**Four-axis palletizing robot arm**

**Who needs it and why**
- Packing plants stacking sacks, cartons and whole layers.
- We sell through integrators, who add their own gripper, plinth and cabinet, and service the arm on site.

**Load and reach**
- 180 kg including gripper, out to 3,100 mm from the turning axis. Most work lies within 2,000 mm.
- The load stays level everywhere and measures up to 1,000 × 600 mm.
- At 2,000 mm radius the tool face must work from 300 to 1,900 mm above the floor.

**Motion and duty**
- Turning: ±180°, so that a pallet behind can be reached from either side.
- Gripper rotation: ±270°.
- At least 90°/s on the three main axes and 300°/s at the gripper.
- Repeatability: ±0.5 mm.
- Two-shift work, 15,000 h before a main drive is replaced.
- The load must hold when power fails.

**Fits and supplies**
- Eight M24 anchors at (±311, ±231) and (±231, ±311) mm from the turning axis.
- Fixed base no wider than 800 mm, to stand between conveyor and pallet lane. Connections may leave at the rear.
- Tool face to ISO 9409-1-125-6-M10.
- At the gripper end: 24 V with four outputs and four inputs, and 6 bar air in 8 mm hose.
- 400 V three-phase, 8 kW.

**Limits**
- Mass: at most 1,250 kg, for the integrators' lifting gear.
- IP54, 0 to 45 °C, dusty halls.

**Making**
- 400 a year.
- We are heavy machine builders. This volume gets no permanent metal moulds or hardened press tools, and fitters build each arm with a hoist.

**Design reasoning**

**Holding 180 kg at 3.1 m**

The far corner sizes the arm. I put the shoulder axis J2 240 mm ahead of the turning axis J1 and 640 mm above the floor. The lower arm is 1,290 long, the forearm 1,350, and the gripper axis J4 sits 260 beyond the wrist pivot. The elbow opens to 168°, which puts the wrist pivot 2,625 from the shoulder. Total reach is 240 + 2,625 + 260 = 3,125 mm.

The stacking window also fits. At 2,000 mm radius and 1,900 mm height, the lower arm leans 7° forward and the forearm rises 7° over level. At 300 mm height the forearm points 59° down.

At full reach the payload alone asks 180 × 9.81 × 2.625 = 4.6 kN·m of J2; the moment of the last 260 mm goes into the levelling linkage. With the arm's own weight I estimate 10.1 kN·m, twice what a reducer of sensible size is rated for. Something must balance it. A counterweight giving 4.5 kN·m on a 0.5 m lever weighs 4,500 / (9.81 × 0.5) = 917 kg, which breaks the mass limit, and J1 would have to swing it. A nitrogen spring does the job in about 10 kg. It pushes between a pin 143 mm from J2 and an anchor behind the turret, so in slow movement it gives at most 32.4 kN × 0.143 m = 4.6 kN·m.

J2 then holds up to 3.8 kN·m within 2 m and almost 6.0 near full stretch. Its reducer is rated 4.9 and peaks at 12.25. The motor gives 45 N·m × 167 = 7.5 kN·m before losses, of which I count on 6.0 for long holding, so full stretch leaves it almost nothing in hand. A stronger spring would help, but the reducer's main bearing already carries an estimated 39.6 of its 40 kN, too close for an estimate. Cold weakens the spring too: charged for 45 °C, it loses 1 − 273/318 = 14% at 0 °C, and J2 would have to hold about 6.5 kN·m.

J3 could be driven from the shoulder through a crank, a push rod and a forearm tail. That takes 70 kg off the elbow, worth 70 × 9.81 × 1.29 = 0.89 kN·m at J2. It also adds another linkage beside the balancer and the levelling rods. I put motor and reducer in the forearm's hub and accept the weight. Payload and wrist ask 230 × 9.81 × 1.35 = 3.0 kN·m, and the forearm's own weight makes it about 3.5. The reducer is rated 3.7, and the motor gives 35 × 153 = 5.4 before losses.

**Keeping the load level**

Two parallelograms carry the turret's attitude to the wrist through a bell crank on the elbow, so levelling needs no motor. Their short sides must never line up with the long ones. The lower side is 425 long and tilted 27°. Over the lower arm's whole swing its lever stays at least 425 × sin 23° = 166 mm. Laid horizontal, it would fold flat with the arm fully forward.

The upper side is 405 long at 143°. Upright, it would fold with the forearm straight down. At 143° it folds at 37° above level instead, so the controller stops the forearm at 17°. There the lever is 405 × sin 20° = 139 mm, and the payload's 459 N·m puts 3.3 kN in the rod, or about 4.3 kN with the wrist's own weight. A switch in the wrist cuts the drives at 20°.

The rods hang beside their partners on pressed pins. Each pivot has two taper roller bearings, set with a ground shim.

At J4, a uniform 1,000 × 600 load has 180 × (1.0² + 0.6²) / 12 = 20 kg·m². The rated 350 N·m brings it to 390°/s in 0.4 s.

**Turning to ±180° with cables inside**

An outside cable loop would sweep the neighbouring lanes. I run the harness up through J1, in a tube of 88 bore. Between its clamps below and above, 0.9 m apart, it twists half a turn. The reducer is therefore hollow and its motor stands to one side. A 27-tooth pinion drives a 120-tooth wheel, for 35.6 × 120 / 27 = 158:1 overall.

A fixed stop would end J1 about 4° short on each side, because dog and peg have width: (26 + 22) / 2 = 24 mm at a radius of 340. I let the peg slide 30 mm either way on a bar between two rubber-faced blocks. J1 then reaches 180° and stops one degree later.

J1's reducer is rated 3.1 kN·m and peaks at 7.8. The payload at full reach has 180 × 3.125² = 1,760 kg·m², so rated torque needs over 1.1 s to reach 114°/s. With arm and drive, about 3,700 kg·m² together, it takes up to 3,700 × 1.99 / 3,100 = 2.4 s. The controller stays at rated torque in normal work to spare J2's bearing.

From the turret, a 31 mm conduit climbs the lower arm, rounds the elbow with slack and follows the forearm to the wrist. Its 13 and 11 mm cables and 8 mm hose fill 52% of the 26 mm bore. Junction boxes on forearm and wrist let a branch be changed without pulling the harness.

**Iron, and how it is made**

The big pieces are hollow, with bearing seats on several sides. Welded plate would need much fitting and stress relief at 400 a year. Aluminium has 70 GPa against iron's 170, so the same section bends 2.4 times as far. I choose ductile iron in sand moulds: patterns and cores suit the volume and need no metal mould. Most outer walls lean 1.2 to 1.5° from the parting, and most machined faces carry 3 mm of stock.

The lower arm is a box with 12 mm walls, the forearm one with 10. The balancer's slot cuts into the lower arm's rear wall, so that wall thickens to about 40 mm at the foot. I estimate 170 MPa there in work, to be compared with the fatigue strength of the iron's grade, which is still to be set, and checked with strain gauges.

Pins are hardened 42CrMo4, ground on their seats. Sheet covers and harness brackets are laser-cut steel. Motors with brakes, cycloidal reducers, bearings, seals and the gas spring are bought.

**Building and servicing**

The build goes upward: base with tube and stop, turret with its reducer, lower arm, forearm. The balancer is pinned in empty, then come tower, rear link, wrist and upper rod. The bell crank goes on last, into the free eyes of both rods. The harness follows, and the spring is charged at its valve.

For service, the spring is bled before a pin is drawn. Grease plugs serve all four reducers. J1, J2 and J3 are zeroed with an 8 mm gauge pin through two reamed holes.

**Check against the brief**

- Reach: met, 3,125 mm.
- 180 kg at full reach: missed at 0 °C, where J2 would need 6.5 kN·m and its motor holds 6.0; it needs a stronger one. Even when warm, the motor has almost nothing in hand there, so its heat is to be tested. Beyond roughly 2.4 m J2 holds more than its reducer's rated torque. Within 2 m it is inside the rating. That rating is a measure of life, 6,000 h at 15 rpm; the limit is the peak of 12.25 kN·m. At a mean of 5 rpm, 6.0 kN·m all the time would give 6,000 × 15 / 5 × (4.9 / 6.0)^(10/3) = 9,200 h, and 3.8 kN·m 42,000 h.
- Level load: met by the linkage, whose opposite sides are equal: 1,290 and 425, 1,350 and 405 mm.
- Stacking window: met.
- Turning ±180°: met. Gripper ±270°: met, ±360°.
- Speeds: to be tested. The gearing gives 114, 108, 118 and 390°/s at about 3,000 rpm, but 7 kW at 45 N·m is a rated point near 1,500 rpm. The required 90°/s takes 90 × 167 / 6 = 2,505 rpm at J2, so the motor's torque there has to be worked out first. Near both ends of its range J1 has to be held to 40°/s.
- Repeatability: to be tested.
- 15,000 h: to be tested. I estimate 20,000 h for J3; J2 depends on how often it works far out. J1 and J4 have yet to be worked out.
- Holding without power: missed until J2's brake is chosen, which needs at least 60.5 N·m. Every motor has a brake; all are to be tested loaded.
- Anchors and tool face: met, with holes at 271 ± 40 = 311 and 231 mm, and six M10 on a 125 mm circle.
- Base width: met. The plate is 700, and the side lid's screws make it 710. The sockets face the rear.
- Gripper supplies: met, with a 12-pole socket, of which 2 + 4 + 4 = 10 are needed, and two air fittings for 8 mm hose.
- 8 kW: to be tested over a cycle. The motors add up to 21.5 kW, so they cannot all run at rated power together. J2 alone gives 6.0 × 1.57 = 9.4 kW when it lifts at 90°/s near full stretch: the drives must buffer such peaks, or the buyer be asked for a larger supply.
- Mass: met, 1,120 kg.
- IP54 and temperature: to be tested.
- Tooling: met, with sand moulds and laser-cut sheet.
- 400 a year: not shown; the machining and fitting hours have to be worked out.

These weak spots remain, and the first three must be cured:

- **J1 stop:** at full speed and reach the payload alone carries ½ × 1,760 × 1.99² = 3.5 kJ. The finger and bar absorb about 1.5 kJ by bending, so controller and brake must act first. A safety-rated speed limit, fed by the motor's safety-rated encoder, must therefore hold J1 to 40°/s at both ends. Payload, arm and drive, which I estimate at 3,700 kg·m² together, then bring ½ × 3,700 × 0.70² = 0.9 kJ. How far before the ends J1 must begin to slow, so that the brake gets it down to 40°/s even if the drive fails, has to be worked out.
- **J2 buffers:** they take about 150 J each, less than a sinking loaded arm. The brake must hold it, even with the spring empty: 10,100 / 167 = 60.5 N·m at the motor. J2 also needs a speed limit like J1's, early enough for the brake to stop the loaded arm short of the buffers; the extra brake torque for that has to be worked out.
- **Forearm, upward:** there is no hard stop. After the switch trips, the brake needs up to 14°, which leaves 3° before the linkage folds. A buffered stop between forearm and bell crank must catch it before that; the blow on the rear link has to be worked out.
- **Castings:** the turret's J2 hub, buffer lugs and motor pad, and some pads on forearm and wrist, are thick beside the walls that feed them. The foundry has to plan feeders or chills for them, and the first castings get sectioned there.

Open points, not yet in the model below:

- The iron's grade, the start of J1's slowing, J2's speed limit, brake, stronger motor and bearing load, and the forearm's upward stop: no release without them.

design.py (build123d, millimetres) builds the pieces and their assembly, and ends with product, the parts list, where each made piece names the folder of its shop programs. Its other words: bodies: what moves as one, the first standing still; joins: how the copies of a body hold; joints: a tree, each at 0 in the pose drawn; stops: copies that meet at the end of a range; loops: pins that close a linkage; couples: gears, screws, belts and cables; followers: pushed along until they touch; springs: their two ends; cables: drawn only; order: each copy with the way it comes from, and how far; show: about six seconds of the product at work; stands: false if it is held, hung or bolted down; mounted: what a wall, door or bench holds; pushed: stays until it is moved on; yearly: how many are made in a year; spec: the ratings, loads, sizes and flows of such a product; drives: what moves each axis; tools: tool points with their payload; unit: two parts of one bought reducer or screw; tolerances: datums, sizes and fits that matter, by piece. Part 1 of 5:

FILE: design.py
"""Four-axis palletizing robot, 180 kg. The arm points to -x; w is the distance from its middle plane toward -y."""
import functools
import math
from collections import namedtuple

from build123d import *


# ---------------------------------------------------------------- axes and links
SHOULDER = (-240, 640)                # J2, as (x, z)
LOWER_ARM, LOWER_ARM_ANGLE = 1290, 60
FOREARM = 1350
WRIST_REACH, FLANGE_DROP = 260, 183   # from the wrist pivot to J4, and down to the tool face
REAR_LEG, REAR_LEG_ANGLE = 425, 27    # short side of the lower parallelogram
FRONT_LEG, FRONT_LEG_ANGLE = 405, 143 # short side of the upper parallelogram
SPRING_PIN = (28, 140)                # the balancer's pin: along and ahead of the lower arm
ANCHOR = (345, 497)                   # its other pin, as (x, z)
SPRING_W, SPRING_FORK = 186, 62       # its plane, and the gap of the forks that hold it

STOCK, DEEP_STOCK = 3, 1.75           # on the machined faces of castings, and in their deep bores
DRAFT = 1.5                           # the castings' walls lean from their partings
BLEND, STUD = 6, 5.5
PITCH = {3: 0.5, 4: 0.7, 5: 0.8, 6: 1, 8: 1.25, 10: 1.5, 12: 1.75, 14: 2, 16: 2}
CLEARANCE = {3: 3.4, 4: 4.5, 5: 5.5, 6: 6.6, 8: 9, 10: 11, 12: 13.5, 14: 15.5, 16: 17.5}
TAP_DRILL = {3: 2.5, 4: 3.3, 5: 4.2, 6: 5, 8: 6.8, 10: 8.5, 12: 10.2, 14: 12, 16: 14}
UP, DOWN, REAR, FRONT, FAR, NEAR = (0, 0, 1), (0, 0, -1), (1, 0, 0), (-1, 0, 0), (0, 1, 0), (0, -1, 0)
ON = (Align.CENTER, Align.CENTER, Align.MIN)


def polar(radius, angle, centre=(0, 0)):
    return (centre[0] + radius * math.cos(math.radians(angle)), centre[1] + radius * math.sin(math.radians(angle)))


def around(count, first=0):
    return tuple(first + k * 360 / count for k in range(count))


def side(at=(0, 0), angle=0, w=0):
    """The frame of a link: X along it, Y a quarter turn on in the arm's plane, Z toward the near side."""
    return Plane.XZ.location * Location((*at, w), (0, 0, angle))


ELBOW = polar(LOWER_ARM, LOWER_ARM_ANGLE, SHOULDER)
WRIST = (ELBOW[0] - FOREARM, ELBOW[1])
REAR_EYE, FRONT_EYE = polar(REAR_LEG, REAR_LEG_ANGLE), polar(FRONT_LEG, FRONT_LEG_ANGLE)
TOWER_PIN, CRANK_REAR_PIN = polar(REAR_LEG, REAR_LEG_ANGLE, SHOULDER), polar(REAR_LEG, REAR_LEG_ANGLE, ELBOW)
HORN_PIN, CRANK_FRONT_PIN = polar(FRONT_LEG, FRONT_LEG_ANGLE, WRIST), polar(FRONT_LEG, FRONT_LEG_ANGLE, ELBOW)
LOBE_PIN = polar(SPRING_PIN[1], LOWER_ARM_ANGLE + 90, polar(SPRING_PIN[0], LOWER_ARM_ANGLE, SHOULDER))

# ---------------------------------------------------------------- sketches and features
# at: on the finished face; out: that face's normal.
Pad = namedtuple("Pad", "at out size inner", defaults=(0,))                       # a faced round or (length, width); inner: no metal inside
Seat = namedtuple("Seat", "at out d depth cored lead", defaults=(0, 1))           # a bore, its diameter before this cut, and its lead-in
Groove = namedtuple("Groove", "at out d width")
Holes = namedtuple("Holes", "spots out d depth thread length pitch", defaults=(0, 0, 0))


def face_at(at, out):
    """The plane of a face. Its X is the piece's, or the piece's Y where the face looks along X."""
    across = Vector(0, 1, 0) if abs(out[0]) > 0.5 else Vector(1, 0, 0)
    out = Vector(out).normalized()
    return Plane(at, (across - out * across.dot(out)).normalized(), out)


def circle_of(at, out, pcd, angles):
    return [tuple(face_at(at, out).from_local_coords(polar(pcd / 2, a))) for a in angles]


def beside(at, dx, dy=0):
    return (at[0] + dx, at[1] + dy, at[2])


def corners_of(at, out, length, width):
    return [tuple(face_at(at, out).from_local_coords((i * length / 2, j * width / 2))) for i, j in ((1, 1), (-1, 1), (-1, -1), (1, -1))]


def tapped(spots, out, size, length, pitch=0):
    pitch = pitch or PITCH[size]
    return Holes(spots, out, TAP_DRILL[size] if pitch == PITCH.get(size) else size - pitch, length + math.ceil(2 * pitch), size, length, pitch)


def clear(spots, out, size, depth):
    return Holes(spots, out, CLEARANCE[size], depth)


def outline(points, plane=Plane.XY):
    """A face with corners (x, y), or (x, y, radius) where they are round."""
    ends = []
    for before, here, after in zip([points[-1], *points[:-1]], points, [*points[1:], points[0]]):
        corner = Vector(here[:2])
        if len(here) < 3 or not here[2]:
            ends.append([corner])
            continue
        a, b = (Vector(before[:2]) - corner).normalized(), (Vector(after[:2]) - corner).normalized()
        half = math.acos(a.dot(b)) / 2
        run = here[2] / math.tan(half)
        ends.append([corner + a * run, corner + (a + b).normalized() * (here[2] / math.sin(half) - here[2]), corner + b * run])
    edges = []
    for here, after in zip(ends, [*ends[1:], ends[0]]):
        if len(here) == 3:
            edges.append(Edge.make_three_point_arc(*here))
        if (after[0] - here[-1]).length > 1e-6:
            edges.append(Edge.make_line(here[-1], after[0]))
    face = Face(Wire(edges))
    return plane * (face if face.normal_at().Z > 0 else -face)


def oblong(x0, y0, x1, y1, radius=0, plane=Plane.XY):
    return outline([(x0, y0, radius), (x1, y0, radius), (x1, y1, radius), (x0, y1, radius)], plane)


def level(z):
    return Plane.XY.offset(z)


def flank(w):
    """The plane at w, for sketches in (x, z)."""
    return Plane.XZ.offset(w)


def spun(profile, place=Location()):
    """A solid of revolution about Z, from corners (radius, z) or (radius, z, fillet)."""
    return place * Solid.revolve(outline(profile, Plane.XZ), 360, Axis.Z)


def boss(at, d, z0, z1, parting, edge=2):
    """A round boss along Z, drafted both ways from the parting."""
    radius = lambda z: d / 2 - abs(z - parting) * math.tan(math.radians(DRAFT))
    waist = [(d / 2, parting)] if z0 < parting < z1 else []
    return spun([(0, z0), (radius(z0), z0, edge), *waist, (radius(z1), z1, edge), (0, z1)], Pos(*at))


def inset(points, by):
    """The corners of an outline, moved inward."""
    around_it = list(zip([points[-1], *points[:-1]], points, [*points[1:], points[0]]))
    hand = math.copysign(1, sum(here[0] * after[1] - after[0] * here[1] for _, here, after in around_it))
    moved = []
    for before, here, after in around_it:
        a, b = (Vector(here[:2]) - Vector(before[:2])).normalized(), (Vector(after[:2]) - Vector(here[:2])).normalized()
        corner = Vector(here[:2]) + Vector(-a.Y - b.Y, a.X + b.X) * (hand * by / (1 + a.dot(b)))
        moved.append((corner.X, corner.Y, *[r - by * hand * math.copysign(1, a.cross(b).Z) for r in here[2:]]))
    return moved


def slab(points, z0, z1, parting, edge=3, draft=DRAFT):
    """A plate along Z with round edges, drafted both ways from the parting."""
    with BuildPart() as plate:
        loft([outline(inset(points, abs(z - parting) * math.tan(math.radians(draft))), level(z)) for z in sorted({z0, parting, z1})], ruled=True)
        if edge:
            fillet([e for f in plate.faces().filter_by(Plane.XY) for e in f.edges() if abs(f.center().Z - parting) > 1e-3], edge)
    return plate.part


def hollow_out(points, top, depth, draft=6, edge=4):
    """The room of a cast pocket; a negative depth opens toward -Z."""
    mouth = top + math.copysign(1, depth)
    return slab(points, *sorted((mouth, top - depth)), mouth, edge, draft)


def block(face, height, edge):
    """A prism with all edges of its ends rounded."""
    with BuildPart() as prism:
        extrude(face, height)
        fillet([e for f in prism.faces().filter_by(Plane(face)) for e in f.edges()], edge)
    return prism.part


def blend(casting, radius=BLEND):
    """Rounds the inside corners that the last feature left."""
    fillet(casting.edges(Select.NEW), radius)


def pocket(pad, height):
    """What a mill takes away above a pad."""
    length, width = pad.size
    return Solid.extrude(oblong(-length / 2, -width / 2, length / 2, width / 2, 10, face_at(pad.at, pad.out)), Vector(pad.out) * height)


def evenly(rows, count):
    """Rows at even steps, on curves that pass through the given ones and never overshoot them."""
    steps = [math.hypot(b[0] - a[0], 2 * max(abs(v - u) for u, v in zip(a[1:], b[1:]))) for a, b in zip(rows, rows[1:])]
    rates = [[(v - u) / h for u, v in zip(a, b)] for a, b, h in zip(rows, rows[1:], steps)]
    slopes = [rates[0], *([2 * p * q / (p + q) if p * q > 0 else 0 for p, q in zip(a, b)] for a, b in zip(rates, rates[1:])), rates[-1]]
    for i in range(count):
        s, k = i * sum(steps) / (count - 1), 0
        while k < len(steps) - 1 and s > steps[k]:
            s, k = s - steps[k], k + 1
        t, h = s / steps[k], steps[k]
        yield [(1 + 2 * t) * (1 - t) ** 2 * a + t * (1 - t) ** 2 * h * p + t * t * (3 - 2 * t) * b + t * t * (t - 1) * h * q
               for a, b, p, q in zip(rows[k], rows[k + 1], slopes[k], slopes[k + 1])]


def cutters(feature):
    """What a machined feature takes away."""
    if isinstance(feature, Holes):
        r, major = feature.d / 2, feature.thread / 2
        mouth = [(major, STOCK), (major, -feature.length), (r, -feature.length)] if major else [(r, STOCK)]
        profile = [(0, STOCK), *mouth, (r, -feature.depth), (0, -feature.depth - 0.6 * r)]
        return [spun(profile, face_at(spot, feature.out).location) for spot in feature.spots]
    plane = face_at(feature.at, feature.out)
    if isinstance(feature, Groove):
        return [Solid.make_cylinder(feature.d / 2, feature.width, plane.offset(-feature.width / 2))]
    if isinstance(feature, Seat):
        r, lead = feature.d / 2, feature.lead
        mouth = [(r + lead, STOCK + 0.5), (r + lead, 0), (r, -lead)] if lead else [(r, STOCK + 0.5)]
        return [spun([(0, mouth[0][1]), *mouth, (r, -feature.depth), (0, -feature.depth)], plane.location)]
    if isinstance(feature.size, tuple):
        length, width = feature.size
        return [Solid.extrude(oblong(-length / 2, -width / 2, length / 2, width / 2, 10, plane), plane.z_dir * 3 * STOCK)]
    return [spun([(feature.inner / 2, 0), (feature.size / 2, 0), (feature.size / 2, 3 * STOCK), (feature.inner / 2, 3 * STOCK)], plane.location)]


def machine(*features):
    """Cuts faces, seats and holes from the piece that is being built."""
    for feature in features:
        add(cutters(feature), mode=Mode.SUBTRACT)


def threads(*features):
    return [{"male": False, "d": f.thread, "pitch": f.pitch, "from": list(spot), "to": list(Vector(spot) - Vector(f.out).normalized() * f.length)}
            for f in features if isinstance(f, Holes) and f.thread for spot in f.spots]


# ---------------------------------------------------------------- sizes of the bought drives
# z runs from the carrier's mounting face toward the planet wheels.
Reducer = namedtuple("Reducer", "carrier body spigot flange z_flange z_seat z_end bore sun planet case_pcd case_screws case_m carrier_pcd carrier_screws carrier_m ratio")
BETWEEN_MOTOR_SCREWS = tuple(a + b for a in around(4) for b in (-15, 0, 15))
J1_GEARS = Reducer(340, 380, 380, 440, 72, 104, 116, 138, 132, 108, 412, around(16, 75), 12, 290, around(18), 16, 35.6)
J2_GEARS = Reducer(253, 280, 284, 325, 40, 70, 110, 62, 40, 68, 304, around(24, 7.5), 12, 220, BETWEEN_MOTOR_SCREWS, 16, 167)
J3_GEARS = Reducer(240, 255, 255, 295, 40, 70, 110, 62, 40, 68, 276, around(24, 7.5), 10, 212, BETWEEN_MOTOR_SCREWS, 14, 153)
J4_GEARS = Reducer(112, 136, 131, 165, 20, 43, 56, 26, 20, 42, 149, around(16, 11.25), 6, 76, around(6), 10, 46)
# z runs from the flange's face toward the encoder.
Motor = namedtuple("Motor", "frame flange body rear cap_d length spigot pcd m shaft_d shaft key stator rotor tip_m")
BIG_MOTOR = Motor(180, 18, 225, 258, 100, 295, 114.3, 200, 12, 35, 79, 10, 160, 98, 12)
J3_MOTOR, J3_MOTOR_TURN = BIG_MOTOR._replace(body=180, rear=213, length=250), -20
SMALL_MOTOR = Motor(130, 12, 135, 150, 84, 185, 110, 145, 8, 22, 40, 6, 112, 66, 6)
MOTOR_SCREWS = around(4, 45)
PLUG_M, PLUG_PITCH, PLUG_LENGTH = 12, 1.5, 10   # grease plugs, DIN 906
GREASE_RECESS = (160, 4)


def plug_hole(spots, out, depth):
    return Holes(spots, out, PLUG_M - PLUG_PITCH, depth, PLUG_M, PLUG_LENGTH + 4, PLUG_PITCH)


def earth_hole(at, out):
    """For the screw of a link's own earth lead."""
    return tapped([at], out, 6, 12)


DOWEL_D, DOWEL_LENGTH = 10, 30        # ISO 2338
DIAMOND = (8, 13)                     # the diagonals of a diamond pin's four flats, which leave it two lands of 2
GAUGE_D = 8                           # to set an encoder's zero, a gauge pin is slid through two reamed holes, one on each side of the joint


def dowelled(spots, out):
    """Reamed holes that take half of a dowel each."""
    return Holes(spots, out, DOWEL_D, DOWEL_LENGTH / 2 + 1)


# The four rod-end pivots are alike: a pin is pressed into a boss and carries the rod's eye on two taper roller bearings.
PIN_D, PIN_SEAT_D, PIN_HEAD_D, PIN_HEAD, PIN_SINK, BOSS_LENGTH, PIVOT_GAP, EYE_BORE = 35, 38, 48, 8, 15, 65, 3, 62
PIN_CORE = PIN_SEAT_D - 2 * STOCK
CLIP_AT, CLIP, CLIP_GROOVE_D, CLIP_GROOVE = 32, 2, 65, 2.15   # DIN 472, from the boss's face


PinBoss = namedtuple("PinBoss", "face back sink bore")
Eye = namedtuple("Eye", "inner outer from_inner from_outer groove")
MotorSeat = namedtuple("MotorSeat", "pad spigot seal datum")
GreaseWay = namedtuple("GreaseWay", "recess riser port")


def pin_boss(at, w, way):
    """The cuts of a boss whose face lies at w; the rod's eye lies toward way (1 or -1)."""
    back, out = (*at, w - way * BOSS_LENGTH), (0, 0, -way)
    return PinBoss(Pad((*at, w), (0, 0, way), 108, 20), Pad(back, out, 108, 20), Seat(back, out, EYE_BORE, PIN_SINK, PIN_CORE),
                   Seat((*at, w - way * (BOSS_LENGTH - PIN_SINK)), out, PIN_SEAT_D, BOSS_LENGTH - PIN_SINK + 1, PIN_CORE))


def eye(at, inner, outer, across, bore, groove):
    """The cuts of an eye with two bearings and a circlip between them; groove: its w, diameter and width."""
    way = math.copysign(1, outer - inner)
    pads = [Pad((*at, w), (0, 0, out), across, bore - 12) for w, out in ((inner, -way), (outer, way))]
    return Eye(*pads, *[Seat(pad.at, pad.out, bore, abs(outer - inner) + 1, bore - 2 * STOCK) for pad in pads], Groove((*at, groove[0]), UP, *groove[1:]))


def rod_eye(at, w, way, length):
    """An eye that lies toward way from a boss whose face is at w."""
    return eye(at, w + way * PIVOT_GAP, w + way * (PIVOT_GAP + length), 104, EYE_BORE, (w + way * CLIP_AT, CLIP_GROOVE_D, CLIP_GROOVE))


def stud(at, w0, w1):
    """A round pad on both faces of a rod, blended into them."""
    lean = math.tan(math.radians(DRAFT))
    half = lambda w, way: [(22, w - way), (22, w - way * 0.3), (17, w + way * 0.3, 2.5), (17 - STUD * lean, w + way * STUD, 2), (0, w + way * STUD)]
    return spun([*half(w0, -1)[::-1], *half(w1, 1)], Pos(*at))


def core_pin(at, d, z0, z1):
    return spun([(0, z0), (d / 2, z0), (d / 2, z1), (0, z1)], Pos(*at))


# ---------------------------------------------------------------- base
PLATE, PLATE_CORNER, PLATE_Z, FOOT_FROM, FOOT_TOP = 700, 85, (9, 31), 183, 40
ANCHOR_CENTRE, ANCHOR_SPREAD, ANCHOR_HOLE, JACK_PCD = 271, 40, 25, 76
BASE_PARTING, LEAST_DRAFT = 20, 1.2
CONE = [(296.5, 9), (295, 67, 25), (230, 183, 20), (230, 240, 4), (259, 240, 3), (259, 291, 3)]
RIM_BORE, RIM_FLOOR, GAUGE_BOSS_D = 486, 258, 16   # the rim is cored out to an even wall, but for a boss round its gauge hole
J1_Z, DECK_UNDER = 195, 165           # the reducer's carrier stands on this deck
TUBE_D, TUBE_BORE, TUBE_PCD = 100, 88, 118   # the cable tube through J1
BOX_END, BOX_HALF, BOX_FLANGE_HALF, BOX_FLANGE_FROM, BOX_TOP = 525, 127, 159, 436, 197
SIDE_BOX_END, SIDE_BOX_HALF, SIDE_BOX_TOP = 350, 132, 150
PANEL_AT, PANEL, PANEL_SCREWS = (BOX_END, 0, 103), (300, 180), (280, 160)
LID_AT, LID, LID_SCREWS = (0, SIDE_BOX_END, 91), (236, 108), (218, 90)
STOP_AT, STOP_APART, STOP_SCREWS = (388, 0, 200), 128, (54, 15)   # the screws: apart, and behind a block's face
QUARTERS = [(1, 1), (-1, 1), (-1, -1), (1, -1)]
FEET = [(i * ANCHOR_CENTRE, j * ANCHOR_CENTRE, FOOT_TOP) for i, j in QUARTERS]
FOOT_PAD = PLATE / 2 - FOOT_FROM + 8
FOOT_MIDDLE = (PLATE / 2 + FOOT_FROM) / 2
WELL_ANGLE, WELL_Z = 180, 218
DRAIN_ANGLE, DRAIN_Z, DRAIN_MOUTH, DRAIN_R, EARTH_ANGLE, FLOOR_Z = 70, 184, 233, 112, -10, 11

BASE_SOLES = [Pad((i * FOOT_MIDDLE, j * FOOT_MIDDLE, 0), DOWN, (FOOT_PAD, FOOT_PAD)) for i, j in QUARTERS]
BASE_UNDER, J1_PAD, STOP_PAD = Pad((0, 0, DECK_UNDER), DOWN, 336, 240), Pad((0, 0, J1_Z + 5), UP, 366, 320), Pad(STOP_AT, UP, (108, 240))
J1_SEAT, TUBE_SEAT = Seat(J1_PAD.at, UP, J1_GEARS.carrier, 5, 90), Seat((0, 0, J1_Z), UP, TUBE_D, J1_Z - DECK_UNDER - 6, TUBE_D - 2 * STOCK)
BASE_PANEL, BASE_LID = Pad(PANEL_AT, REAR, (324, 200)), Pad(LID_AT, FAR, (260, 120))
# Eight M24 anchors, a dowel hole in two opposite feet, and in each foot four jacking threads, tapped right through.
ANCHOR_HOLES = Holes([(x + k * i * ANCHOR_SPREAD, y - k * j * ANCHOR_SPREAD, z) for (x, y, z), (i, j) in zip(FEET, QUARTERS) for k in (1, -1)], UP, ANCHOR_HOLE, FOOT_TOP + 2)
DOWEL_HOLES = Holes(FEET[::2], UP, 20, FOOT_TOP + 2)
JACK_HOLES = tapped([p for foot in FEET for p in circle_of(foot, UP, JACK_PCD, around(4))], UP, 12, FOOT_TOP + 4)
J1_CARRIER_HOLES = clear(circle_of((0, 0, DECK_UNDER), DOWN, J1_GEARS.carrier_pcd, J1_GEARS.carrier_screws), DOWN, J1_GEARS.carrier_m, J1_Z - DECK_UNDER + 1)
TUBE_HOLES = tapped(circle_of((0, 0, J1_Z), UP, TUBE_PCD, around(4, 45)), UP, 6, 14)
PANEL_HOLES = tapped([*corners_of(PANEL_AT, REAR, *PANEL_SCREWS), *circle_of(PANEL_AT, REAR, PANEL_SCREWS[1], (90, 270))], REAR, 6, 12)
LID_HOLES = tapped(corners_of(LID_AT, FAR, *LID_SCREWS), FAR, 6, 13)
STOP_HOLES = tapped(corners_of(STOP_AT, UP, STOP_SCREWS[0], STOP_APART + 2 * STOP_SCREWS[1]), UP, 14, 19)
# The front plug empties the well round the reducer. New grease goes in at the drain, by a riser and a gutter under the carrier, and drives air and old grease out at the turret's vent.
J1_WELL = plug_hole([(*polar(CONE[3][0], WELL_ANGLE), WELL_Z)], (*polar(1, WELL_ANGLE), 0), 30)._replace(length=24)
WELL_SINK = Holes(J1_WELL.spots, J1_WELL.out, 22, 1)
J1_DRAIN = plug_hole([(*polar(DRAIN_MOUTH, DRAIN_ANGLE), DRAIN_Z)], (*polar(1, DRAIN_ANGLE), 0), DRAIN_MOUTH - DRAIN_R)
J1_RISER = Holes([(*polar(DRAIN_R + 3, DRAIN_ANGLE), J1_Z)], UP, 6, J1_Z - DRAIN_Z)
FLOOR_D, FLOOR_HOLES = 608, tapped(circle_of((0, 0, FLOOR_Z), DOWN, 592, around(12, 15)), DOWN, 5, 10)
FLOOR_PAD = Pad((0, 0, FLOOR_Z), DOWN, FLOOR_D + 4, 556)
# The three covers are screwed down on metal; inside the screws, each squeezes a gasket of closed-cell foam in a recess
FOAM, RECESS = 3, 2
FLOOR_RECESS, PANEL_RECESS, LID_RECESS = [Pad(tuple(Vector(pad.at) - Vector(pad.out) * RECESS), pad.out, size, pad.inner)
                                          for pad, size in ((FLOOR_PAD, 580), (BASE_PANEL, (264, 146)), (BASE_LID, (204, 96)))]
BASE_EARTH = earth_hole((*polar(J1_GEARS.carrier_pcd / 2, EARTH_ANGLE), DECK_UNDER), DOWN)
J1_GAUGE_AT = polar(247, 105)         # the holes line up at J1 = 0
BASE_GAUGE = Holes([(*J1_GAUGE_AT, CONE[-1][1])], UP, GAUGE_D, 14)
BASE_HOLES = [ANCHOR_HOLES, FLOOR_HOLES, JACK_HOLES, J1_CARRIER_HOLES, TUBE_HOLES, PANEL_HOLES, LID_HOLES, STOP_HOLES, WELL_SINK, J1_WELL, J1_DRAIN, J1_RISER, BASE_EARTH]


@functools.cache
def base_skin():
    half = PLATE / 2
    with BuildPart() as base:
        add(slab([(i * (half - 1), j * (half - 1), PLATE_CORNER + 4) for i, j in QUARTERS], *PLATE_Z, BASE_PARTING, 0))
        for i, j in QUARTERS:
            foot = [(i * FOOT_FROM, j * half), (i * half, j * half, PLATE_CORNER), (i * half, j * FOOT_FROM), (i * 252, j * FOOT_FROM, 10), (i * FOOT_FROM, j * 252, 10)]
            add(slab(foot, -STOCK, FOOT_TOP, BASE_PARTING, 0))
            fillet(base.edges(Select.NEW).filter_by(Plane.XY).filter_by(lambda e: e.length > 3), BLEND)
        add(spun([(0, PLATE_Z[0]), *CONE, (0, CONE[-1][1])]))
        blend(base)
        # Connector box at the rear, battery box on the far side
        box = [(150, -BOX_HALF), (BOX_FLANGE_FROM, -BOX_HALF, 10), (BOX_FLANGE_FROM, -BOX_FLANGE_HALF, 10), (BOX_END + 20, -BOX_FLANGE_HALF, 10)]
        add(slab([*box, *[(p[0], -p[1], *p[2:]) for p in box[::-1]]], PLATE_Z[0] + 1, BOX_TOP, BASE_PARTING, 3, LEAST_DRAFT))
        fillet(base.edges(Select.NEW).filter_by(lambda e: e.center().Z > PLATE_Z[1] - 1), BLEND)
        split(bisect_by=Plane.YZ.offset(BOX_END + STOCK), keep=Keep.BOTTOM)
        add(slab([(i * SIDE_BOX_HALF, y, 8) for i, y in ((-1, 150), (1, 150), (1, SIDE_BOX_END), (-1, SIDE_BOX_END))], PLATE_Z[0] + 5, SIDE_BOX_TOP, BASE_PARTING, 4, LEAST_DRAFT))
        extrude(oblong(-LID[0] / 2, -LID[1] / 2, LID[0] / 2, LID[1] / 2, 8, face_at(LID_AT, FAR).offset(-6)), 6 + STOCK)
        extrude(oblong(STOP_AT[0] - 47, -113, STOP_AT[0] + 47, 113, 8, level(BOX_TOP - 2)), STOP_AT[2] + STOCK - BOX_TOP + 2, taper=3)
        blend(base, BLEND / 2)
        add(boss((0, 0), FLOOR_D, FLOOR_Z - STOCK, FLOOR_Z, FLOOR_Z, 0))
    return base.part


@functools.cache
def base_casting():
    with BuildPart() as base:
        add(base_skin())
        # Cable room under the deck, grease room above it
        add(spun([(0, -5), (282, -5), (282, 63, 20), (220, DECK_UNDER + 8, 12), (174, DECK_UNDER + 8, 5), (163, DECK_UNDER - STOCK, 3), (127, DECK_UNDER - STOCK, 3),
                  (116, DECK_UNDER + 8, 5), (TUBE_D / 2 - STOCK, DECK_UNDER + 8),
                  (TUBE_D / 2 - STOCK, J1_Z + STOCK), (J1_GEARS.carrier / 2 - STOCK, J1_Z + STOCK), (J1_GEARS.carrier / 2 - STOCK, J1_Z + 5 + STOCK), (180, J1_Z + 5 + STOCK, 3), (186, J1_Z + 2, 4),
                  (210, J1_Z + 2, 8), (210, 240, 10), (226, RIM_FLOOR, 10), (RIM_BORE / 2, RIM_FLOOR, 5), (RIM_BORE / 2, 300), (0, 300)]), mode=Mode.SUBTRACT)
        add(core_pin(J1_GAUGE_AT, GAUGE_BOSS_D, RIM_FLOOR - 2, CONE[-1][1]))
        fillet(base.edges(Select.NEW).filter_by(lambda e: e.center().Z < CONE[-1][1] - 1), BLEND / 2)
        add(Rot(0, 0, DRAIN_ANGLE) * block(oblong(56, -5, DRAIN_R + 9, 5, 4, level(J1_Z - 4)), 10, 1), mode=Mode.SUBTRACT)
        room = [(180, 22), (BOX_END - 18, 22, 8), (BOX_END - 18, BOX_TOP - 12, 8), (265, BOX_TOP - 12, 10), (235, 150, 10), (180, 150)]
        extrude(outline(room, Plane.XZ), BOX_HALF - 14, both=True, mode=Mode.SUBTRACT)
        add([spun([(0, BOX_TOP - 30), (15, BOX_TOP - 30, 4), (17, BOX_TOP - 8), (0, BOX_TOP - 8)], Pos(x, y)) for x, y, _ in STOP_HOLES.spots])   # round the stop's screws
        blend(base)
        add(block(oblong(BOX_FLANGE_FROM + 16, 15 - BOX_FLANGE_HALF, BOX_END - 19, BOX_FLANGE_HALF - 15, 8, level(23)), BOX_TOP - 36, 4), mode=Mode.SUBTRACT)
        extrude(oblong(-108, -62, 108, 62, 12, face_at(PANEL_AT, REAR).offset(5)), -30, mode=Mode.SUBTRACT)
        extrude(oblong(13 - SIDE_BOX_HALF, 215, SIDE_BOX_HALF - 13, SIDE_BOX_END - 18, 10, level(45)), SIDE_BOX_TOP - 57, mode=Mode.SUBTRACT)
        extrude(oblong(-92, -38, 92, 38, 10, face_at(LID_AT, FAR).offset(5)), -30, mode=Mode.SUBTRACT)
    return base.part


def make_base():
    with BuildPart() as base:
        add(base_casting())
        machine(*BASE_SOLES, FLOOR_PAD, BASE_UNDER, J1_PAD, STOP_PAD, J1_SEAT, TUBE_SEAT, BASE_PANEL, BASE_LID)
        machine(FLOOR_RECESS, PANEL_RECESS, LID_RECESS, DOWEL_HOLES, BASE_GAUGE, *BASE_HOLES)
    return base.part


# ---------------------------------------------------------------- turret
SKIRT = [(295, 296, 2), (295, 317, 4), (275, 335, 6), (275, 368)]
TURRET_UNDER, DECK_Z = SKIRT[0][1], (365, 390)
J1_SEAT_Z = J1_Z + J1_GEARS.z_seat
J1_MODULE, PINION_TEETH, WHEEL_TEETH, WHEEL_Z, WHEEL_WIDTH = 3, 27, 120, 338, 24
J1_MOTOR_ANGLE, J1_MOTOR_Z = 64, 485
J1_MOTOR = polar(J1_MODULE * (PINION_TEETH + WHEEL_TEETH) / 2, J1_MOTOR_ANGLE)
CENTRE_BEARING_Z, DECK_BOSS_TOP, PINION_BEARING_Z, INPUT_SEAL_DEPTH = 368, 402, 388, 28
# Ball bearings and lip seals, as (bore, outside, width)
CENTRE_BEARING, PINION_BEARING = (120, 150, 16), (55, 100, 21)
TUBE_SEAL, PINION_SEAL, INPUT_SEAL, J4_SEAL = (TUBE_D, 130, 12), (55, 100, 10), (55, 80, 8), (35, 52, 7)
PINION_CLIP_Z = PINION_BEARING_Z + PINION_BEARING[2]
SEAT_CLIP, SHAFT_CLIP = (103.5, 90, 3), (64, 52, 2)   # DIN 472 and DIN 471, as (outside, bore, thickness); a groove is 0.15 wider
CHEEK_D, CHEEK_W, J2_W, J2_MOTOR_W = 376, (-57, 33), -27, -70
HORN_W, HORN_END = (252, 275), 298
HORN = [(-125, 384), (-72, 392, 60), (30, 520, 300), (170, 612, 200), (HORN_END + STOCK, 610, 4), (HORN_END + STOCK, 380, 4), (255, 363, 80), (-125, 363)]
DECK = [(-352, -77, 6), (-115, -274, 280), (HORN_END - 2, -274), (HORN_END - 2, 57, 20), (215, 205, 200), (40, 292, 200), (-150, 250, 240), (-352, 77, 6)]
TOWER_Z, TOWER_X, TOWER_W = 610, (88, 304), (-4, 110)
TOWER_SCREWS = (178, 88)
TOWER_AT = (sum(TOWER_X) / 2, -sum(TOWER_W) / 2, TOWER_Z)
YOKE_SCREWS = (134, 176)
BULKHEAD_AT, HORN_PLATE_SCREW_X = (52, -HORN_W[1], 421), 174
DOG_R, DOG_SCREW_ANGLES, DOG_DOWEL_ANGLES, DOG_Z = (263, 295), (157, 172, 188, 203), (164.5, 195.5), TURRET_UNDER
# The J2 buffers are met 2.5 degrees beyond the range. Each gives 10 of its 20 mm, and takes 150 J, above the sunk head of its screw.
BUFFER_ANGLES, BUFFER_RADIUS, BUFFER_W, BUFFER_FLOOR = (207, 32), 215, 11, 3
BUFFER_FACES = [((polar(BUFFER_RADIUS, a, SHOULDER)[0], -BUFFER_W, polar(BUFFER_RADIUS, a, SHOULDER)[1]), (polar(1, a + turn)[0], 0, polar(1, a + turn)[1])) for a, turn in zip(BUFFER_ANGLES, (-90, 90))]
TIE_BRACKET_AT, TIE_BRACKET_SCREWS = (124, 78, DECK_Z[1] + 4), (-235, -40, 40)
CLAMP_BASE, CLAMP_HEIGHT, CLAMP_PITCH, CONDUIT_D, CONDUIT_BORE = 10, 21, 56, 31, 26
DECK_CLAMP_AT = (BULKHEAD_AT[0], -140, BULKHEAD_AT[2] - CLAMP_HEIGHT)
J2_GAUGE_R, J2_GAUGE_ANGLE, J2_GAUGE_POSE = 206, 7, 60   # on the lower arm, and the J2 at which the holes line up

J2_INNER, J2_OUTER = (SHOULDER[0], -J2_W - 5, SHOULDER[1]), (SHOULDER[0], -J2_MOTOR_W, SHOULDER[1])
J1_CASE_PAD, J1_CASE_SEAT = Pad((0, 0, J1_SEAT_Z), DOWN, 448, 370), Seat((0, 0, J1_SEAT_Z), DOWN, J1_GEARS.spigot, 14, J1_GEARS.spigot - 2 * STOCK)
CENTRE_PAD, CENTRE_SEAT = Pad((0, 0, CENTRE_BEARING_Z), DOWN, 182, 140), Seat((0, 0, CENTRE_BEARING_Z), DOWN, *CENTRE_BEARING[1:], 119)
CENTRE_RELIEF = Seat((0, 0, CENTRE_BEARING_Z + CENTRE_SEAT.depth), DOWN, 142, 2, 119, 0)   # only the outer ring meets the shoulder
# The seal's seat is as wide as the bearing's inner ring, and lets an anvil down onto it
TUBE_SEAL_SEAT = Seat((0, 0, CENTRE_RELIEF.at[2] + CENTRE_RELIEF.depth), DOWN, TUBE_SEAL[1], DECK_BOSS_TOP - CENTRE_BEARING_Z - 17, 119)
J1_MOTOR_PAD, J1_MOTOR_SEAT = Pad((*J1_MOTOR, J1_MOTOR_Z), UP, (186, 186)), Seat((*J1_MOTOR, J1_MOTOR_Z), UP, BIG_MOTOR.spigot, 5, 98)
# The pinion goes down with its bearing onto a shoulder; circlip and seal follow from above, and the motor is plugged in last.
PINION_WELL = 50
PINION_SEAT = Seat((*J1_MOTOR, PINION_BEARING_Z + PINION_WELL), UP, PINION_BEARING[1], PINION_WELL, 92)
PINION_SEAT_GROOVE = Groove((*J1_MOTOR, PINION_CLIP_Z + (SEAT_CLIP[2] + 0.15) / 2), UP, SEAT_CLIP[0], SEAT_CLIP[2] + 0.15)
TOWER_PAD = Pad(TOWER_AT, UP, (TOWER_X[1] - TOWER_X[0] + 8, TOWER_W[1] - TOWER_W[0] + 8))
J2_PAD, J2_SEAT = Pad(J2_INNER, NEAR, 280, 240), Seat(J2_INNER, NEAR, J2_GEARS.carrier, 5, 62)


def motor_seat(at, out, wall):
    """Face, spigot and seal seat of a large motor that feeds its reducer directly, and the bore that is cut with the reducer's seat and centres them."""
    under = lambda depth: tuple(Vector(at) - Vector(out) * depth)
    return MotorSeat(Pad(at, out, 266, 100), Seat(at, out, BIG_MOTOR.spigot, 5, 64), Seat(under(5), out, INPUT_SEAL[1], INPUT_SEAL_DEPTH - 5, 64),
                     Seat(under(wall), tuple(-Vector(out)), 70, wall - INPUT_SEAL_DEPTH + 1, 64))


def grease_way(at, out, rim, angle, depth):
    """The port on a reducer's carrier side: a recess in its seat, inside the O-ring, a riser, and a plugged hole from the rim, so deep under the seat"""
    seat, riser_r = face_at(at, out), GREASE_RECESS[0] / 2 - 8
    spot = lambda r, z: tuple(seat.from_local_coords((*polar(r, angle), z)))
    return GreaseWay(Seat(at, out, *GREASE_RECESS, 64, 0), Holes([spot(riser_r, -GREASE_RECESS[1])], out, 8, depth - GREASE_RECESS[1]),
                     plug_hole([spot(rim, -depth)], tuple(Vector(spot(1, 0)) - Vector(at)), rim - riser_r + 5))


J2_MOTOR_SEAT = motor_seat(J2_OUTER, FAR, J2_W - J2_MOTOR_W)
J2_GREASE = grease_way((SHOULDER[0], -J2_W, SHOULDER[1]), NEAR, CHEEK_D / 2, 60, 17)
TURRET_REAR, YOKE_AT = Pad((HORN_END, -138, ANCHOR[1]), REAR, (300, 264)), (HORN_END, -SPRING_W, ANCHOR[1])
J1_CASE_HOLES = tapped(circle_of((0, 0, J1_SEAT_Z), UP, J1_GEARS.case_pcd, J1_GEARS.case_screws), DOWN, J1_GEARS.case_m, 21)
J1_MOTOR_HOLES = tapped(circle_of((*J1_MOTOR, J1_MOTOR_Z), UP, BIG_MOTOR.pcd, MOTOR_SCREWS), UP, BIG_MOTOR.m, 30)
J2_CARRIER_HOLES = clear(circle_of(J2_OUTER, FAR, J2_GEARS.carrier_pcd, J2_GEARS.carrier_screws), FAR, J2_GEARS.carrier_m, J2_W - J2_MOTOR_W + 1)
J2_MOTOR_HOLES = tapped(circle_of(J2_OUTER, FAR, BIG_MOTOR.pcd, MOTOR_SCREWS), FAR, BIG_MOTOR.m, 20)
TOWER_HOLES = tapped(corners_of(TOWER_AT, UP, *TOWER_SCREWS), UP, 12, 22)
YOKE_HOLES = tapped(corners_of(YOKE_AT, REAR, *YOKE_SCREWS), REAR, 12, 24)
HORN_PLATE_HOLES = tapped([(HORN_PLATE_SCREW_X, -HORN_W[1], BULKHEAD_AT[2] + dz) for dz in (-20, 20)], NEAR, 6, 14)
SPARE_HORN_HOLES = tapped([(x, -HORN_W[1], 549) for x in (195, 235)], NEAR, 10, 14)
DOG_HOLES = tapped([(*polar(sum(DOG_R) / 2, a), DOG_Z) for a in DOG_SCREW_ANGLES], DOWN, 10, 18)
BUFFER_HOLES = [tapped([at], out, 6, 16) for at, out in BUFFER_FACES]
DECK_CLAMP_HOLES = tapped(circle_of(DECK_CLAMP_AT, UP, CLAMP_PITCH, (0, 180)), UP, 5, 10)
TIE_BRACKET_HOLES = tapped([(TIE_BRACKET_AT[0] + dx, *TIE_BRACKET_AT[1:]) for dx in TIE_BRACKET_SCREWS], UP, 6, 12)
# J1's vent is the highest point of its grease, between the pinion's bearing and its seal: the bearing runs flooded, and the lip wet
PEDESTAL_R, VENT_ANGLE = 68, 45
J1_VENT = plug_hole([(*polar(PEDESTAL_R, VENT_ANGLE, J1_MOTOR), PINION_CLIP_Z + 11)], (*polar(1, VENT_ANGLE), 0), 22)
TURRET_EARTH = earth_hole((150, -205, DECK_Z[1]), UP)
J1_GAUGE_WAY = Holes([(*J1_GAUGE_AT, DECK_Z[1])], UP, GAUGE_D + 3, 30)
TURRET_HOLES = [J1_CASE_HOLES, J1_MOTOR_HOLES, J2_CARRIER_HOLES, J2_MOTOR_HOLES, TOWER_HOLES, YOKE_HOLES, HORN_PLATE_HOLES, SPARE_HORN_HOLES, DOG_HOLES, *BUFFER_HOLES, TIE_BRACKET_HOLES, DECK_CLAMP_HOLES,
                J1_VENT, J2_GREASE.port, J2_GREASE.riser, TURRET_EARTH, J1_GAUGE_WAY]
TOWER_DOWELS = dowelled(circle_of(TOWER_AT, UP, TOWER_SCREWS[0], (0, 180)), UP)
YOKE_DOWELS = dowelled(corners_of(YOKE_AT, REAR, YOKE_SCREWS[0], 100)[::2], REAR)
DOG_DOWELS = dowelled([(*polar(sum(DOG_R) / 2, a), DOG_Z) for a in DOG_DOWEL_ANGLES], DOWN)
J2_GAUGE_AT = polar(J2_GAUGE_R, J2_GAUGE_ANGLE + LOWER_ARM_ANGLE + J2_GAUGE_POSE, SHOULDER)

TURRET_GAUGES = [Holes([(*J1_GAUGE_AT, TURRET_UNDER)], DOWN, GAUGE_D, DECK_Z[1] - TURRET_UNDER - J1_GAUGE_WAY.depth), Holes([(J2_GAUGE_AT[0], -CHEEK_W[0] - 1, J2_GAUGE_AT[1])], FAR, GAUGE_D, 13)]


@functools.cache
def turret_casting():
    shoulder = side(SHOULDER)
    with BuildPart() as turret:
        add(spun([(0, TURRET_UNDER), *SKIRT, (0, SKIRT[-1][1])]))
        add(block(outline(DECK, level(DECK_Z[0])), DECK_Z[1] - DECK_Z[0], 3))
        blend(turret, BLEND / 2)
        # Cheek: a ring on a wall that runs back to the tower's pillar, with a window for the harness
        add(spun([(0, J2_MOTOR_W - STOCK), (128, J2_MOTOR_W - STOCK, 3), (138, CHEEK_W[0], 5), (CHEEK_D / 2, CHEEK_W[0], 6), (CHEEK_D / 2, CHEEK_W[1], 4), (0, CHEEK_W[1])], shoulder))
        wall = [(-345, 380), (-365, 520), (-100, 740), (20, 606, 120), (HORN_END - 4, 606), (HORN_END - 4, 380), (190, 380), (190, 553, 45), (-52, 553, 30), (-52, 380)]
        add(block(outline(wall, flank(-45)), 55, 5))
        blend(turret, BLEND / 2)
        loft([oblong(-353, -78, -250, 78, 5, level(DECK_Z[0] + 1)), oblong(-358, -67, -288, 73, 5, level(394)), oblong(-364, -54, -316, 66, 5, level(425)),
              oblong(-378, -36, -345, 58, 5, level(495)), oblong(-392, -31, -350, 55, 5, level(545))])
        add(side() * hollow_out([(-224, 447, 5), (-180, 424, 60), (-164, 396, 6), (-141, 396, 6), (-141, 452, 6)], 10, 30, 3, 2), mode=Mode.SUBTRACT)
        for y in (-60, 0, 60):
            add(block(outline([(-349, 372), (-349, 362), (-290, 300), (-255, 300), (-255, 372)], flank(-y - 14)), 28, 3))
        for (at, out), way in zip(BUFFER_FACES, (1, -1)):
            seat = Plane(at, (0, way, 0), out)
            lug = [(-45, 0), (20, 0, 3), (20, -30, 4), (-18, -36, 20), (-45, -66)]
            add(block(outline(lug, Plane(at, seat.y_dir, seat.x_dir).offset(-21)), 42, 3))
            blend(turret, BLEND / 2)
        add(block(outline([(-373, 765), (-373, 813, 2), (-310, 813, 2), (-310, 765)], flank(CHEEK_W[0] + 1)), 12, 1))   # lug of the J2 gauge hole
        # Pillar under the link tower, and the horn; the balancer passes between them
        pillar = [(225, 380), (225, 545, 40), (TOWER_X[0], 574, 6), (TOWER_X[0], TOWER_Z + STOCK), (HORN_END + STOCK, TOWER_Z + STOCK), (HORN_END + STOCK, 380)]
        add(block(outline(pillar, flank(TOWER_W[0])), TOWER_W[1] - TOWER_W[0], 2))
        horn_plan = [(-351.5, -79), (-115, -HORN_W[1] - 0.5, 280), (400, -HORN_W[1] - 0.5), (400, -79)]   # its foot follows the deck's edge
        add(block(outline(HORN, flank(HORN_W[0])), HORN_W[1] - HORN_W[0], 3) & Solid.extrude(outline(horn_plan, level(300)), (0, 0, 400)))
        fork = [(-272, 368), (-272, 604), (-233, 604, 6), (-233, 436, 25), (-139, 436, 25), (-139, 604, 6), (-96, 604), (-96, 368)]
        extrude(outline(fork, Plane.YZ.offset(HORN_END - 44)), 44 + STOCK)
        add(block(oblong(-86, 404, 26, 574, 16, Plane.YZ.offset(243)), 80, 8), mode=Mode.SUBTRACT)   # pocket in the pillar
        # Pedestal of the J1 motor, and bosses on the deck
        add(spun([(0, 316), (66, 316), (84, 344, 8), (84, 392, 8), (PEDESTAL_R, 410, 20), (PEDESTAL_R, 440, 20), (86, J1_MOTOR_Z - 20), (0, J1_MOTOR_Z - 20)], Pos(*J1_MOTOR)))
        add(block(oblong(J1_MOTOR[0] - 88, J1_MOTOR[1] - 88, J1_MOTOR[0] + 88, J1_MOTOR[1] + 88, 12, level(J1_MOTOR_Z - 26)), 26 + STOCK, 2))
        blend(turret)
        add(spun([(0, 380), (98, 380), (84, DECK_BOSS_TOP, 5), (0, DECK_BOSS_TOP)]))
        blend(turret, BLEND / 2)
        x, y, z = TIE_BRACKET_AT
        for first, last in (TIE_BRACKET_SCREWS[:1] * 2, TIE_BRACKET_SCREWS[1:]):
            extrude(oblong(x + first - 16, y - 15, x + last + 16, y + 15, 8, level(z - 6)), 6)
        x, y, z = DECK_CLAMP_AT
        extrude(oblong(x - 38, y - 17, x + 38, y + 17, 8, level(DECK_Z[1] - 2)), z - DECK_Z[1] + 2, taper=3)
        blend(turret, BLEND / 2)
        # Gear room, reducer room and cable way
        r = J1_GEARS.spigot / 2
        add(spun([(0, 290), (r - STOCK, 290), (r - STOCK, J1_SEAT_Z + 17), (r + 1, J1_SEAT_Z + 22), (r + 1, 334, 5), (236, 334, 10), (236, 373, 10), (94, 373, 5), (86, CENTRE_BEARING_Z - STOCK), (72, CENTRE_BEARING_Z - STOCK),
                  (72, CENTRE_BEARING_Z + 13), (59.5, CENTRE_BEARING_Z + 13), (59.5, 420), (0, 420)]), mode=Mode.SUBTRACT)
        add(spun([(0, 332), (50, 332, 5), (50, PINION_BEARING_Z - 18), (PINION_SEAT.cored / 2, PINION_BEARING_Z - 12), (PINION_SEAT.cored / 2, PINION_SEAT.at[2]), (53, PINION_SEAT.at[2]), (54, 500), (0, 500)], Pos(*J1_MOTOR)), mode=Mode.SUBTRACT)
        rc = J2_GEARS.carrier / 2
        add(spun([(0, -90), (32, -90), (32, J2_W + STOCK), (rc - STOCK, J2_W + STOCK), (rc - STOCK, J2_W + 5 + STOCK), (135, J2_W + 5 + STOCK), (141, J2_W, 3), (168, J2_W, 8), (168, 40), (0, 40)], shoulder), mode=Mode.SUBTRACT)
        add(spun([(0, 245), (24, 245), (24, 280), (0, 280)], side((BULKHEAD_AT[0], BULKHEAD_AT[2]))), mode=Mode.SUBTRACT)
    return turret.part


def make_turret():
    with BuildPart() as turret:
        add(turret_casting())
        machine(J1_CASE_PAD, J1_CASE_SEAT, CENTRE_PAD, CENTRE_SEAT, CENTRE_RELIEF, TUBE_SEAL_SEAT, J1_MOTOR_PAD, J1_MOTOR_SEAT, PINION_SEAT, PINION_SEAT_GROOVE)
        machine(TOWER_PAD, TURRET_REAR, J2_PAD, J2_SEAT, J2_GREASE.recess, *J2_MOTOR_SEAT, *TURRET_HOLES, TOWER_DOWELS, YOKE_DOWELS, DOG_DOWELS, *TURRET_GAUGES)
    return turret.part


# ---------------------------------------------------------------- link tower and balancer yoke, in the frame side()
TOWER_FACE_W, TOWER_FLANGE = 87, 22
TOWER_PARTING = TOWER_FACE_W - BOSS_LENGTH / 2
TOWER_BOSS = pin_boss(TOWER_PIN, TOWER_FACE_W, 1)
TOWER_SOLE = Pad((TOWER_AT[0], TOWER_Z, sum(TOWER_W) / 2), (0, -1, 0), (236, 124))
TOWER_BOLTS = clear([(x, TOWER_Z, -y) for x, y, _ in TOWER_HOLES.spots], (0, -1, 0), 12, TOWER_FLANGE + 2 * STOCK)
TOWER_DOWEL_HOLES = dowelled([(x, TOWER_Z, -y) for x, y, _ in TOWER_DOWELS.spots], (0, -1, 0))
# The flange is drafted, so the seats of the screw heads are milled into it from either side
TOWER_SEAT_DEPTH = 24
TOWER_SEATS = [Pad((x, TOWER_Z + TOWER_FLANGE + 15, w + way * TOWER_SEAT_DEPTH), (0, 0, -way), (80, 30)) for w, way in zip(TOWER_W, (1, -1)) for x in TOWER_X]


@functools.cache
def tower_skin():
    x, z = TOWER_PIN
    foot = TOWER_Z + TOWER_FLANGE + STOCK
    with BuildPart() as tower:
        add(slab([(116, foot - 10), (276, foot - 10), (222, 770, 200), (x + 40, z + 22), (x - 30, z), (120, 740, 200)], 24, TOWER_FACE_W - 4, TOWER_PARTING))
        add(boss(TOWER_PIN, 102, TOWER_FACE_W - BOSS_LENGTH - STOCK, TOWER_FACE_W + STOCK, TOWER_PARTING))
        add(slab([(TOWER_X[0] - 1, TOWER_Z - STOCK), (TOWER_X[1] + 1, TOWER_Z - STOCK), (TOWER_X[1] + 1, foot), (TOWER_X[0] - 1, foot)], *TOWER_W, TOWER_PARTING, 0, LEAST_DRAFT))
        fillet(tower.edges(Select.NEW).filter_by(lambda e: e.length > 100), BLEND)
        for recess in ([(186, foot + 8, 6), (248, foot + 8, 6), (190, 775, 8)], [(133, foot + 8, 6), (164, foot + 8, 6), (150, 770, 5)]):
            add([hollow_out(recess, TOWER_FACE_W - 4, 22, 3, 2), hollow_out(recess, 24, -22, 3, 2)], mode=Mode.SUBTRACT)
    return tower.part


def make_link_tower():
    with BuildPart() as tower:
        add(tower_skin())
        add([core_pin(TOWER_PIN, PIN_CORE, 0, 100), *[pocket(seat, 30) for seat in TOWER_SEATS]], mode=Mode.SUBTRACT)
        machine(*TOWER_BOSS, TOWER_SOLE, TOWER_BOLTS, TOWER_DOWEL_HOLES)
    return tower.part


# Each eye of the balancer turns on a sealed full-complement roller bearing, which also locates it. Its inner ring floats 0.5 either way between the pin's shoulder
# and a bush on the floor of the bore, so the eye runs 12 clear of the cast cheeks
SPRING_BEARING, SPRING_FLOAT, SPRING_SEAT_D, SPRING_SEAT_DEPTH, SPRING_CAP_D, SPRING_CAP_PCD = (40, 68, 38), 0.5, 50, 145, 90, 70
SPRING_CAP_OFF, SPRING_SEAT_CORE = 73, SPRING_SEAT_D - 2 * DEEP_STOCK   # from the balancer's plane to a cap
YOKE_W, YOKE_CAP_W, YOKE_PLATE, YOKE_HALF = (95, HORN_W[1] + 1), SPRING_W - SPRING_CAP_OFF, 24, 105
YOKE_SOLE = Pad((HORN_END, ANCHOR[1], SPRING_W), FRONT, (230, 200))
YOKE_PAD, YOKE_BORE = Pad((*ANCHOR, YOKE_CAP_W), DOWN, SPRING_CAP_D + 8), Seat((*ANCHOR, YOKE_CAP_W), DOWN, SPRING_SEAT_D, SPRING_SEAT_DEPTH, SPRING_SEAT_D - 2)
YOKE_BOLTS = clear([(HORN_END, z, -y) for _, y, z in YOKE_HOLES.spots], FRONT, 12, YOKE_PLATE + 2)
YOKE_DOWEL_HOLES = dowelled([(HORN_END, z, -y) for _, y, z in YOKE_DOWELS.spots], FRONT)
YOKE_CAP_HOLES = tapped(circle_of(YOKE_PAD.at, DOWN, SPRING_CAP_PCD, around(4, 45)), DOWN, 6, 12)
YOKE_VENT = Holes([(*ANCHOR, YOKE_W[1])], UP, 8, 20)


@functools.cache
def yoke_casting():
    z, sole, back, gap = ANCHOR[1], HORN_END - STOCK, HORN_END + YOKE_PLATE, SPRING_FORK / 2
    shape = [(sole, z - YOKE_HALF), (back, z - YOKE_HALF + 1, 7), (back, z - 74, 6), (ANCHOR[0] + 66, z, 36), (back, z + 74, 6), (back, z + YOKE_HALF - 1, 7), (sole, z + YOKE_HALF)]
    with BuildPart() as yoke:
        extrude(oblong(z - 120, YOKE_W[0], z + 120, YOKE_W[1], 0, Plane.YZ.offset(sole)), 130, taper=LEAST_DRAFT)
        extrude(outline(shape, level(YOKE_W[0] - 5)), 200, mode=Mode.INTERSECT)
        fillet([e for f in yoke.faces().sort_by(Axis.Z)[::len(yoke.faces()) - 1] for e in f.edges() if e.center().X > sole + 1], 2)
        extrude(oblong(z - 62, SPRING_W - gap, z + 62, SPRING_W + gap, 5, Plane.YZ.offset(sole)), 130, taper=-LEAST_DRAFT, mode=Mode.SUBTRACT)
    return yoke.part


def make_balancer_yoke():
    with BuildPart() as yoke:
        add(yoke_casting())
        add(core_pin(ANCHOR, YOKE_PAD.size, YOKE_W[0], YOKE_CAP_W), mode=Mode.SUBTRACT)
        machine(YOKE_SOLE, YOKE_BORE, YOKE_BOLTS, YOKE_DOWEL_HOLES, YOKE_CAP_HOLES, YOKE_VENT)
    return yoke.part


# ---------------------------------------------------------------- lower arm: X from J2 to J3, Y toward its front
ARM_PARTING, ARM_WALL, ARM_BEVEL = 120, 12, 25
# along, rear, front, far face, near face, width of the rear bevel, of the front bevel
ARM_ROWS = [(-49, 104, 146, 58, 240, 16, 16), (-44, 62, 168, 58, 247, 42, 40), (-24, 17, 191, 58, 256, 46, 42), (6, -27, 207, 57, 261, 34, 31), (41, -60, 211, 56, 261, 26, 27),
            (76, -82, 202, 54, 259, 20, 27), (116, -98, 184, 52, 254, 14, 26), (160, -108, 166, 49, 247, 12, 26), (230, -112, 147, 44, 235, 12, 26), (340, -112, 133, 37, 220, 12, 25),
            (550, -112, 129, 31, 215, 12, 25), (900, -108, 125, 36, 215, 12, 25), (1060, -112, 123, 41, 215, 12, 25), (1160, -116, 123, 46, 215, 12, 25), (1255, -140, 141, 56, 215, 12, 25)]
ARM_ROOM = (100, 1200)                # hollow from and to
ARM_HEEL = [(100, -130), (100, -56), (220, -74, 100), (360, -102), (360, -130)]   # the rear wall thickens inward where the balancer's slot cuts into it, and on toward the disc that feeds it
FLARE = [(186, 24), (212, -38, 24), (310, -24, 300), (580, 37), (580, 70), (186, 70)]   # the far face swells into the J2 stop lug, as (along, w)
FLARE_PLAN = [(238, -104, 8), (590, -104), (590, 124), (340, 129, 500), (196, 147, 12), (238, 60, 200)]
# Behind the stop lug a cove rounds the flare's foot into the far face, as (along, w) and in plan
FLARE_COVE, COVE_PLAN = [(216, 54), (216, 46), (237, 43, 16), (247, -20), (256, -20), (256, 54)], [(210, -103), (260, -103), (260, -30), (210, -30)]
FLARE_ROOM = [(250, -20, 4), (312, -11, 300), (550, 43), (550, 70), (250, 70)]
STOP_NOSE, STOP_NOSE_W = [(*polar(196, -10), 4), (*polar(196, 5), 100), (*polar(196, 19), 4), (*polar(270, 19), 4), (*polar(270, -10), 4)], (-10, 64)
DISC_D, DISC_W = 352, (J2_W + J2_GEARS.z_seat, 134)
SLOT_W = (DISC_W[1], 238)
J3_W = -32
HEAD_D, HEAD_W, HEAD_FLOOR, SHOULDER_STEP = 316, (J3_W + J3_GEARS.z_seat, 163), 123, 1152
ELBOW_PIN_D, ELBOW_FLANGE_D, ELBOW_PCD = 60, 112, 90
LOBE_CAP_W, LOBE_CAP_TURN, LOBE_HOLE_ANGLE, LOBE_BOSS_D = SPRING_W + SPRING_CAP_OFF, 40, 62, 78
LOBE_WINDOW = [(18, 44, 10), (80, 62, 70), (122, 108, 14), (158, 92, 20), (164, 10, 200), (152, -52, 16), (104, -42, 60)]
LOBE_LEDGE, LOBE_LEDGE_W = [(96, 86), (122, 44, 80), (125, -26, 30), (104, -44), (104, -62), (196, -62), (196, 130), (96, 130)], (232, 243)   # narrows the window behind its recess
CLAMP_STATIONS, CLAMP_SCREWS_APART = [(314, 11, 239), (950, -8, 228)], 54
ARM_CORE_HOLES, ARM_CORE_HOLE_D = ((620, 8, 33), (900, 8, 38)), 70   # shut by plugs
# Prints on both sides hold the ends of the box core down and up; those of the near side lie under the brackets
ARM_PRINTS, PRINT_D = (((260, -9, 227), UP), ((1004, 12, 215), UP), ((285, 0, -23), DOWN)), 44
J3_GAUGE_R, J3_GAUGE_W = 186, 39      # the holes line up at J3 = 0

HEAD = (LOWER_ARM, 0)
HEAD_STEP = [(SHOULDER_STEP, 160), (SHOULDER_STEP, -30, 20), (1040, -122), (1040, -170), (1320, -170), (1320, 160)]
SPRING_SLOT = [(-200, 240), (-18, 240), (-18, 176, 9), (58, 202, 42), (100, 120, 100), (186, 20, 100), (186, -200), (-200, -200)]
J2_CASE_PAD, J2_CASE_SEAT = Pad((0, 0, DISC_W[0]), DOWN, DISC_D + 8, 270), Seat((0, 0, DISC_W[0]), DOWN, J2_GEARS.spigot, 42, J2_GEARS.spigot - 2 * STOCK)
J3_CASE_PAD, J3_CASE_SEAT = Pad((*HEAD, HEAD_W[0]), DOWN, HEAD_D, 240), Seat((*HEAD, HEAD_W[0]), DOWN, J3_GEARS.spigot, 42, J3_GEARS.spigot - 2 * STOCK)
ELBOW_PIN_PAD, HEAD_PAD = Pad((*HEAD, HEAD_FLOOR), DOWN, ELBOW_FLANGE_D + 14, 50), Pad((*HEAD, HEAD_W[1]), UP, 140, 50)
ELBOW_BORE = Seat(HEAD_PAD.at, UP, ELBOW_PIN_D, HEAD_W[1] - HEAD_FLOOR + 1, ELBOW_PIN_D - 2 * STOCK)
LOBE_PAD, ARM_CLAMP_PADS = Pad((*SPRING_PIN, LOBE_CAP_W), UP, SPRING_CAP_D + 4, 30), [Pad(at, UP, (40, 94)) for at in CLAMP_STATIONS]
LOBE_BORE = Seat((*SPRING_PIN, LOBE_CAP_W), UP, SPRING_SEAT_D, SPRING_SEAT_DEPTH, SPRING_SEAT_CORE)
J2_CASE_HOLES = tapped(circle_of((0, 0, DISC_W[0]), UP, J2_GEARS.case_pcd, J2_GEARS.case_screws), DOWN, J2_GEARS.case_m, 23)
J3_CASE_HOLES = tapped(circle_of((*HEAD, HEAD_W[0]), UP, J3_GEARS.case_pcd, J3_GEARS.case_screws), DOWN, J3_GEARS.case_m, 23)
ELBOW_PIN_HOLES = tapped(circle_of((*HEAD, HEAD_FLOOR), UP, ELBOW_PCD, around(6)), DOWN, 8, 16)
LOBE_CAP_HOLES = tapped(circle_of((*SPRING_PIN, LOBE_CAP_W), UP, SPRING_CAP_PCD, around(4, 45 + LOBE_CAP_TURN)), UP, 6, 12)
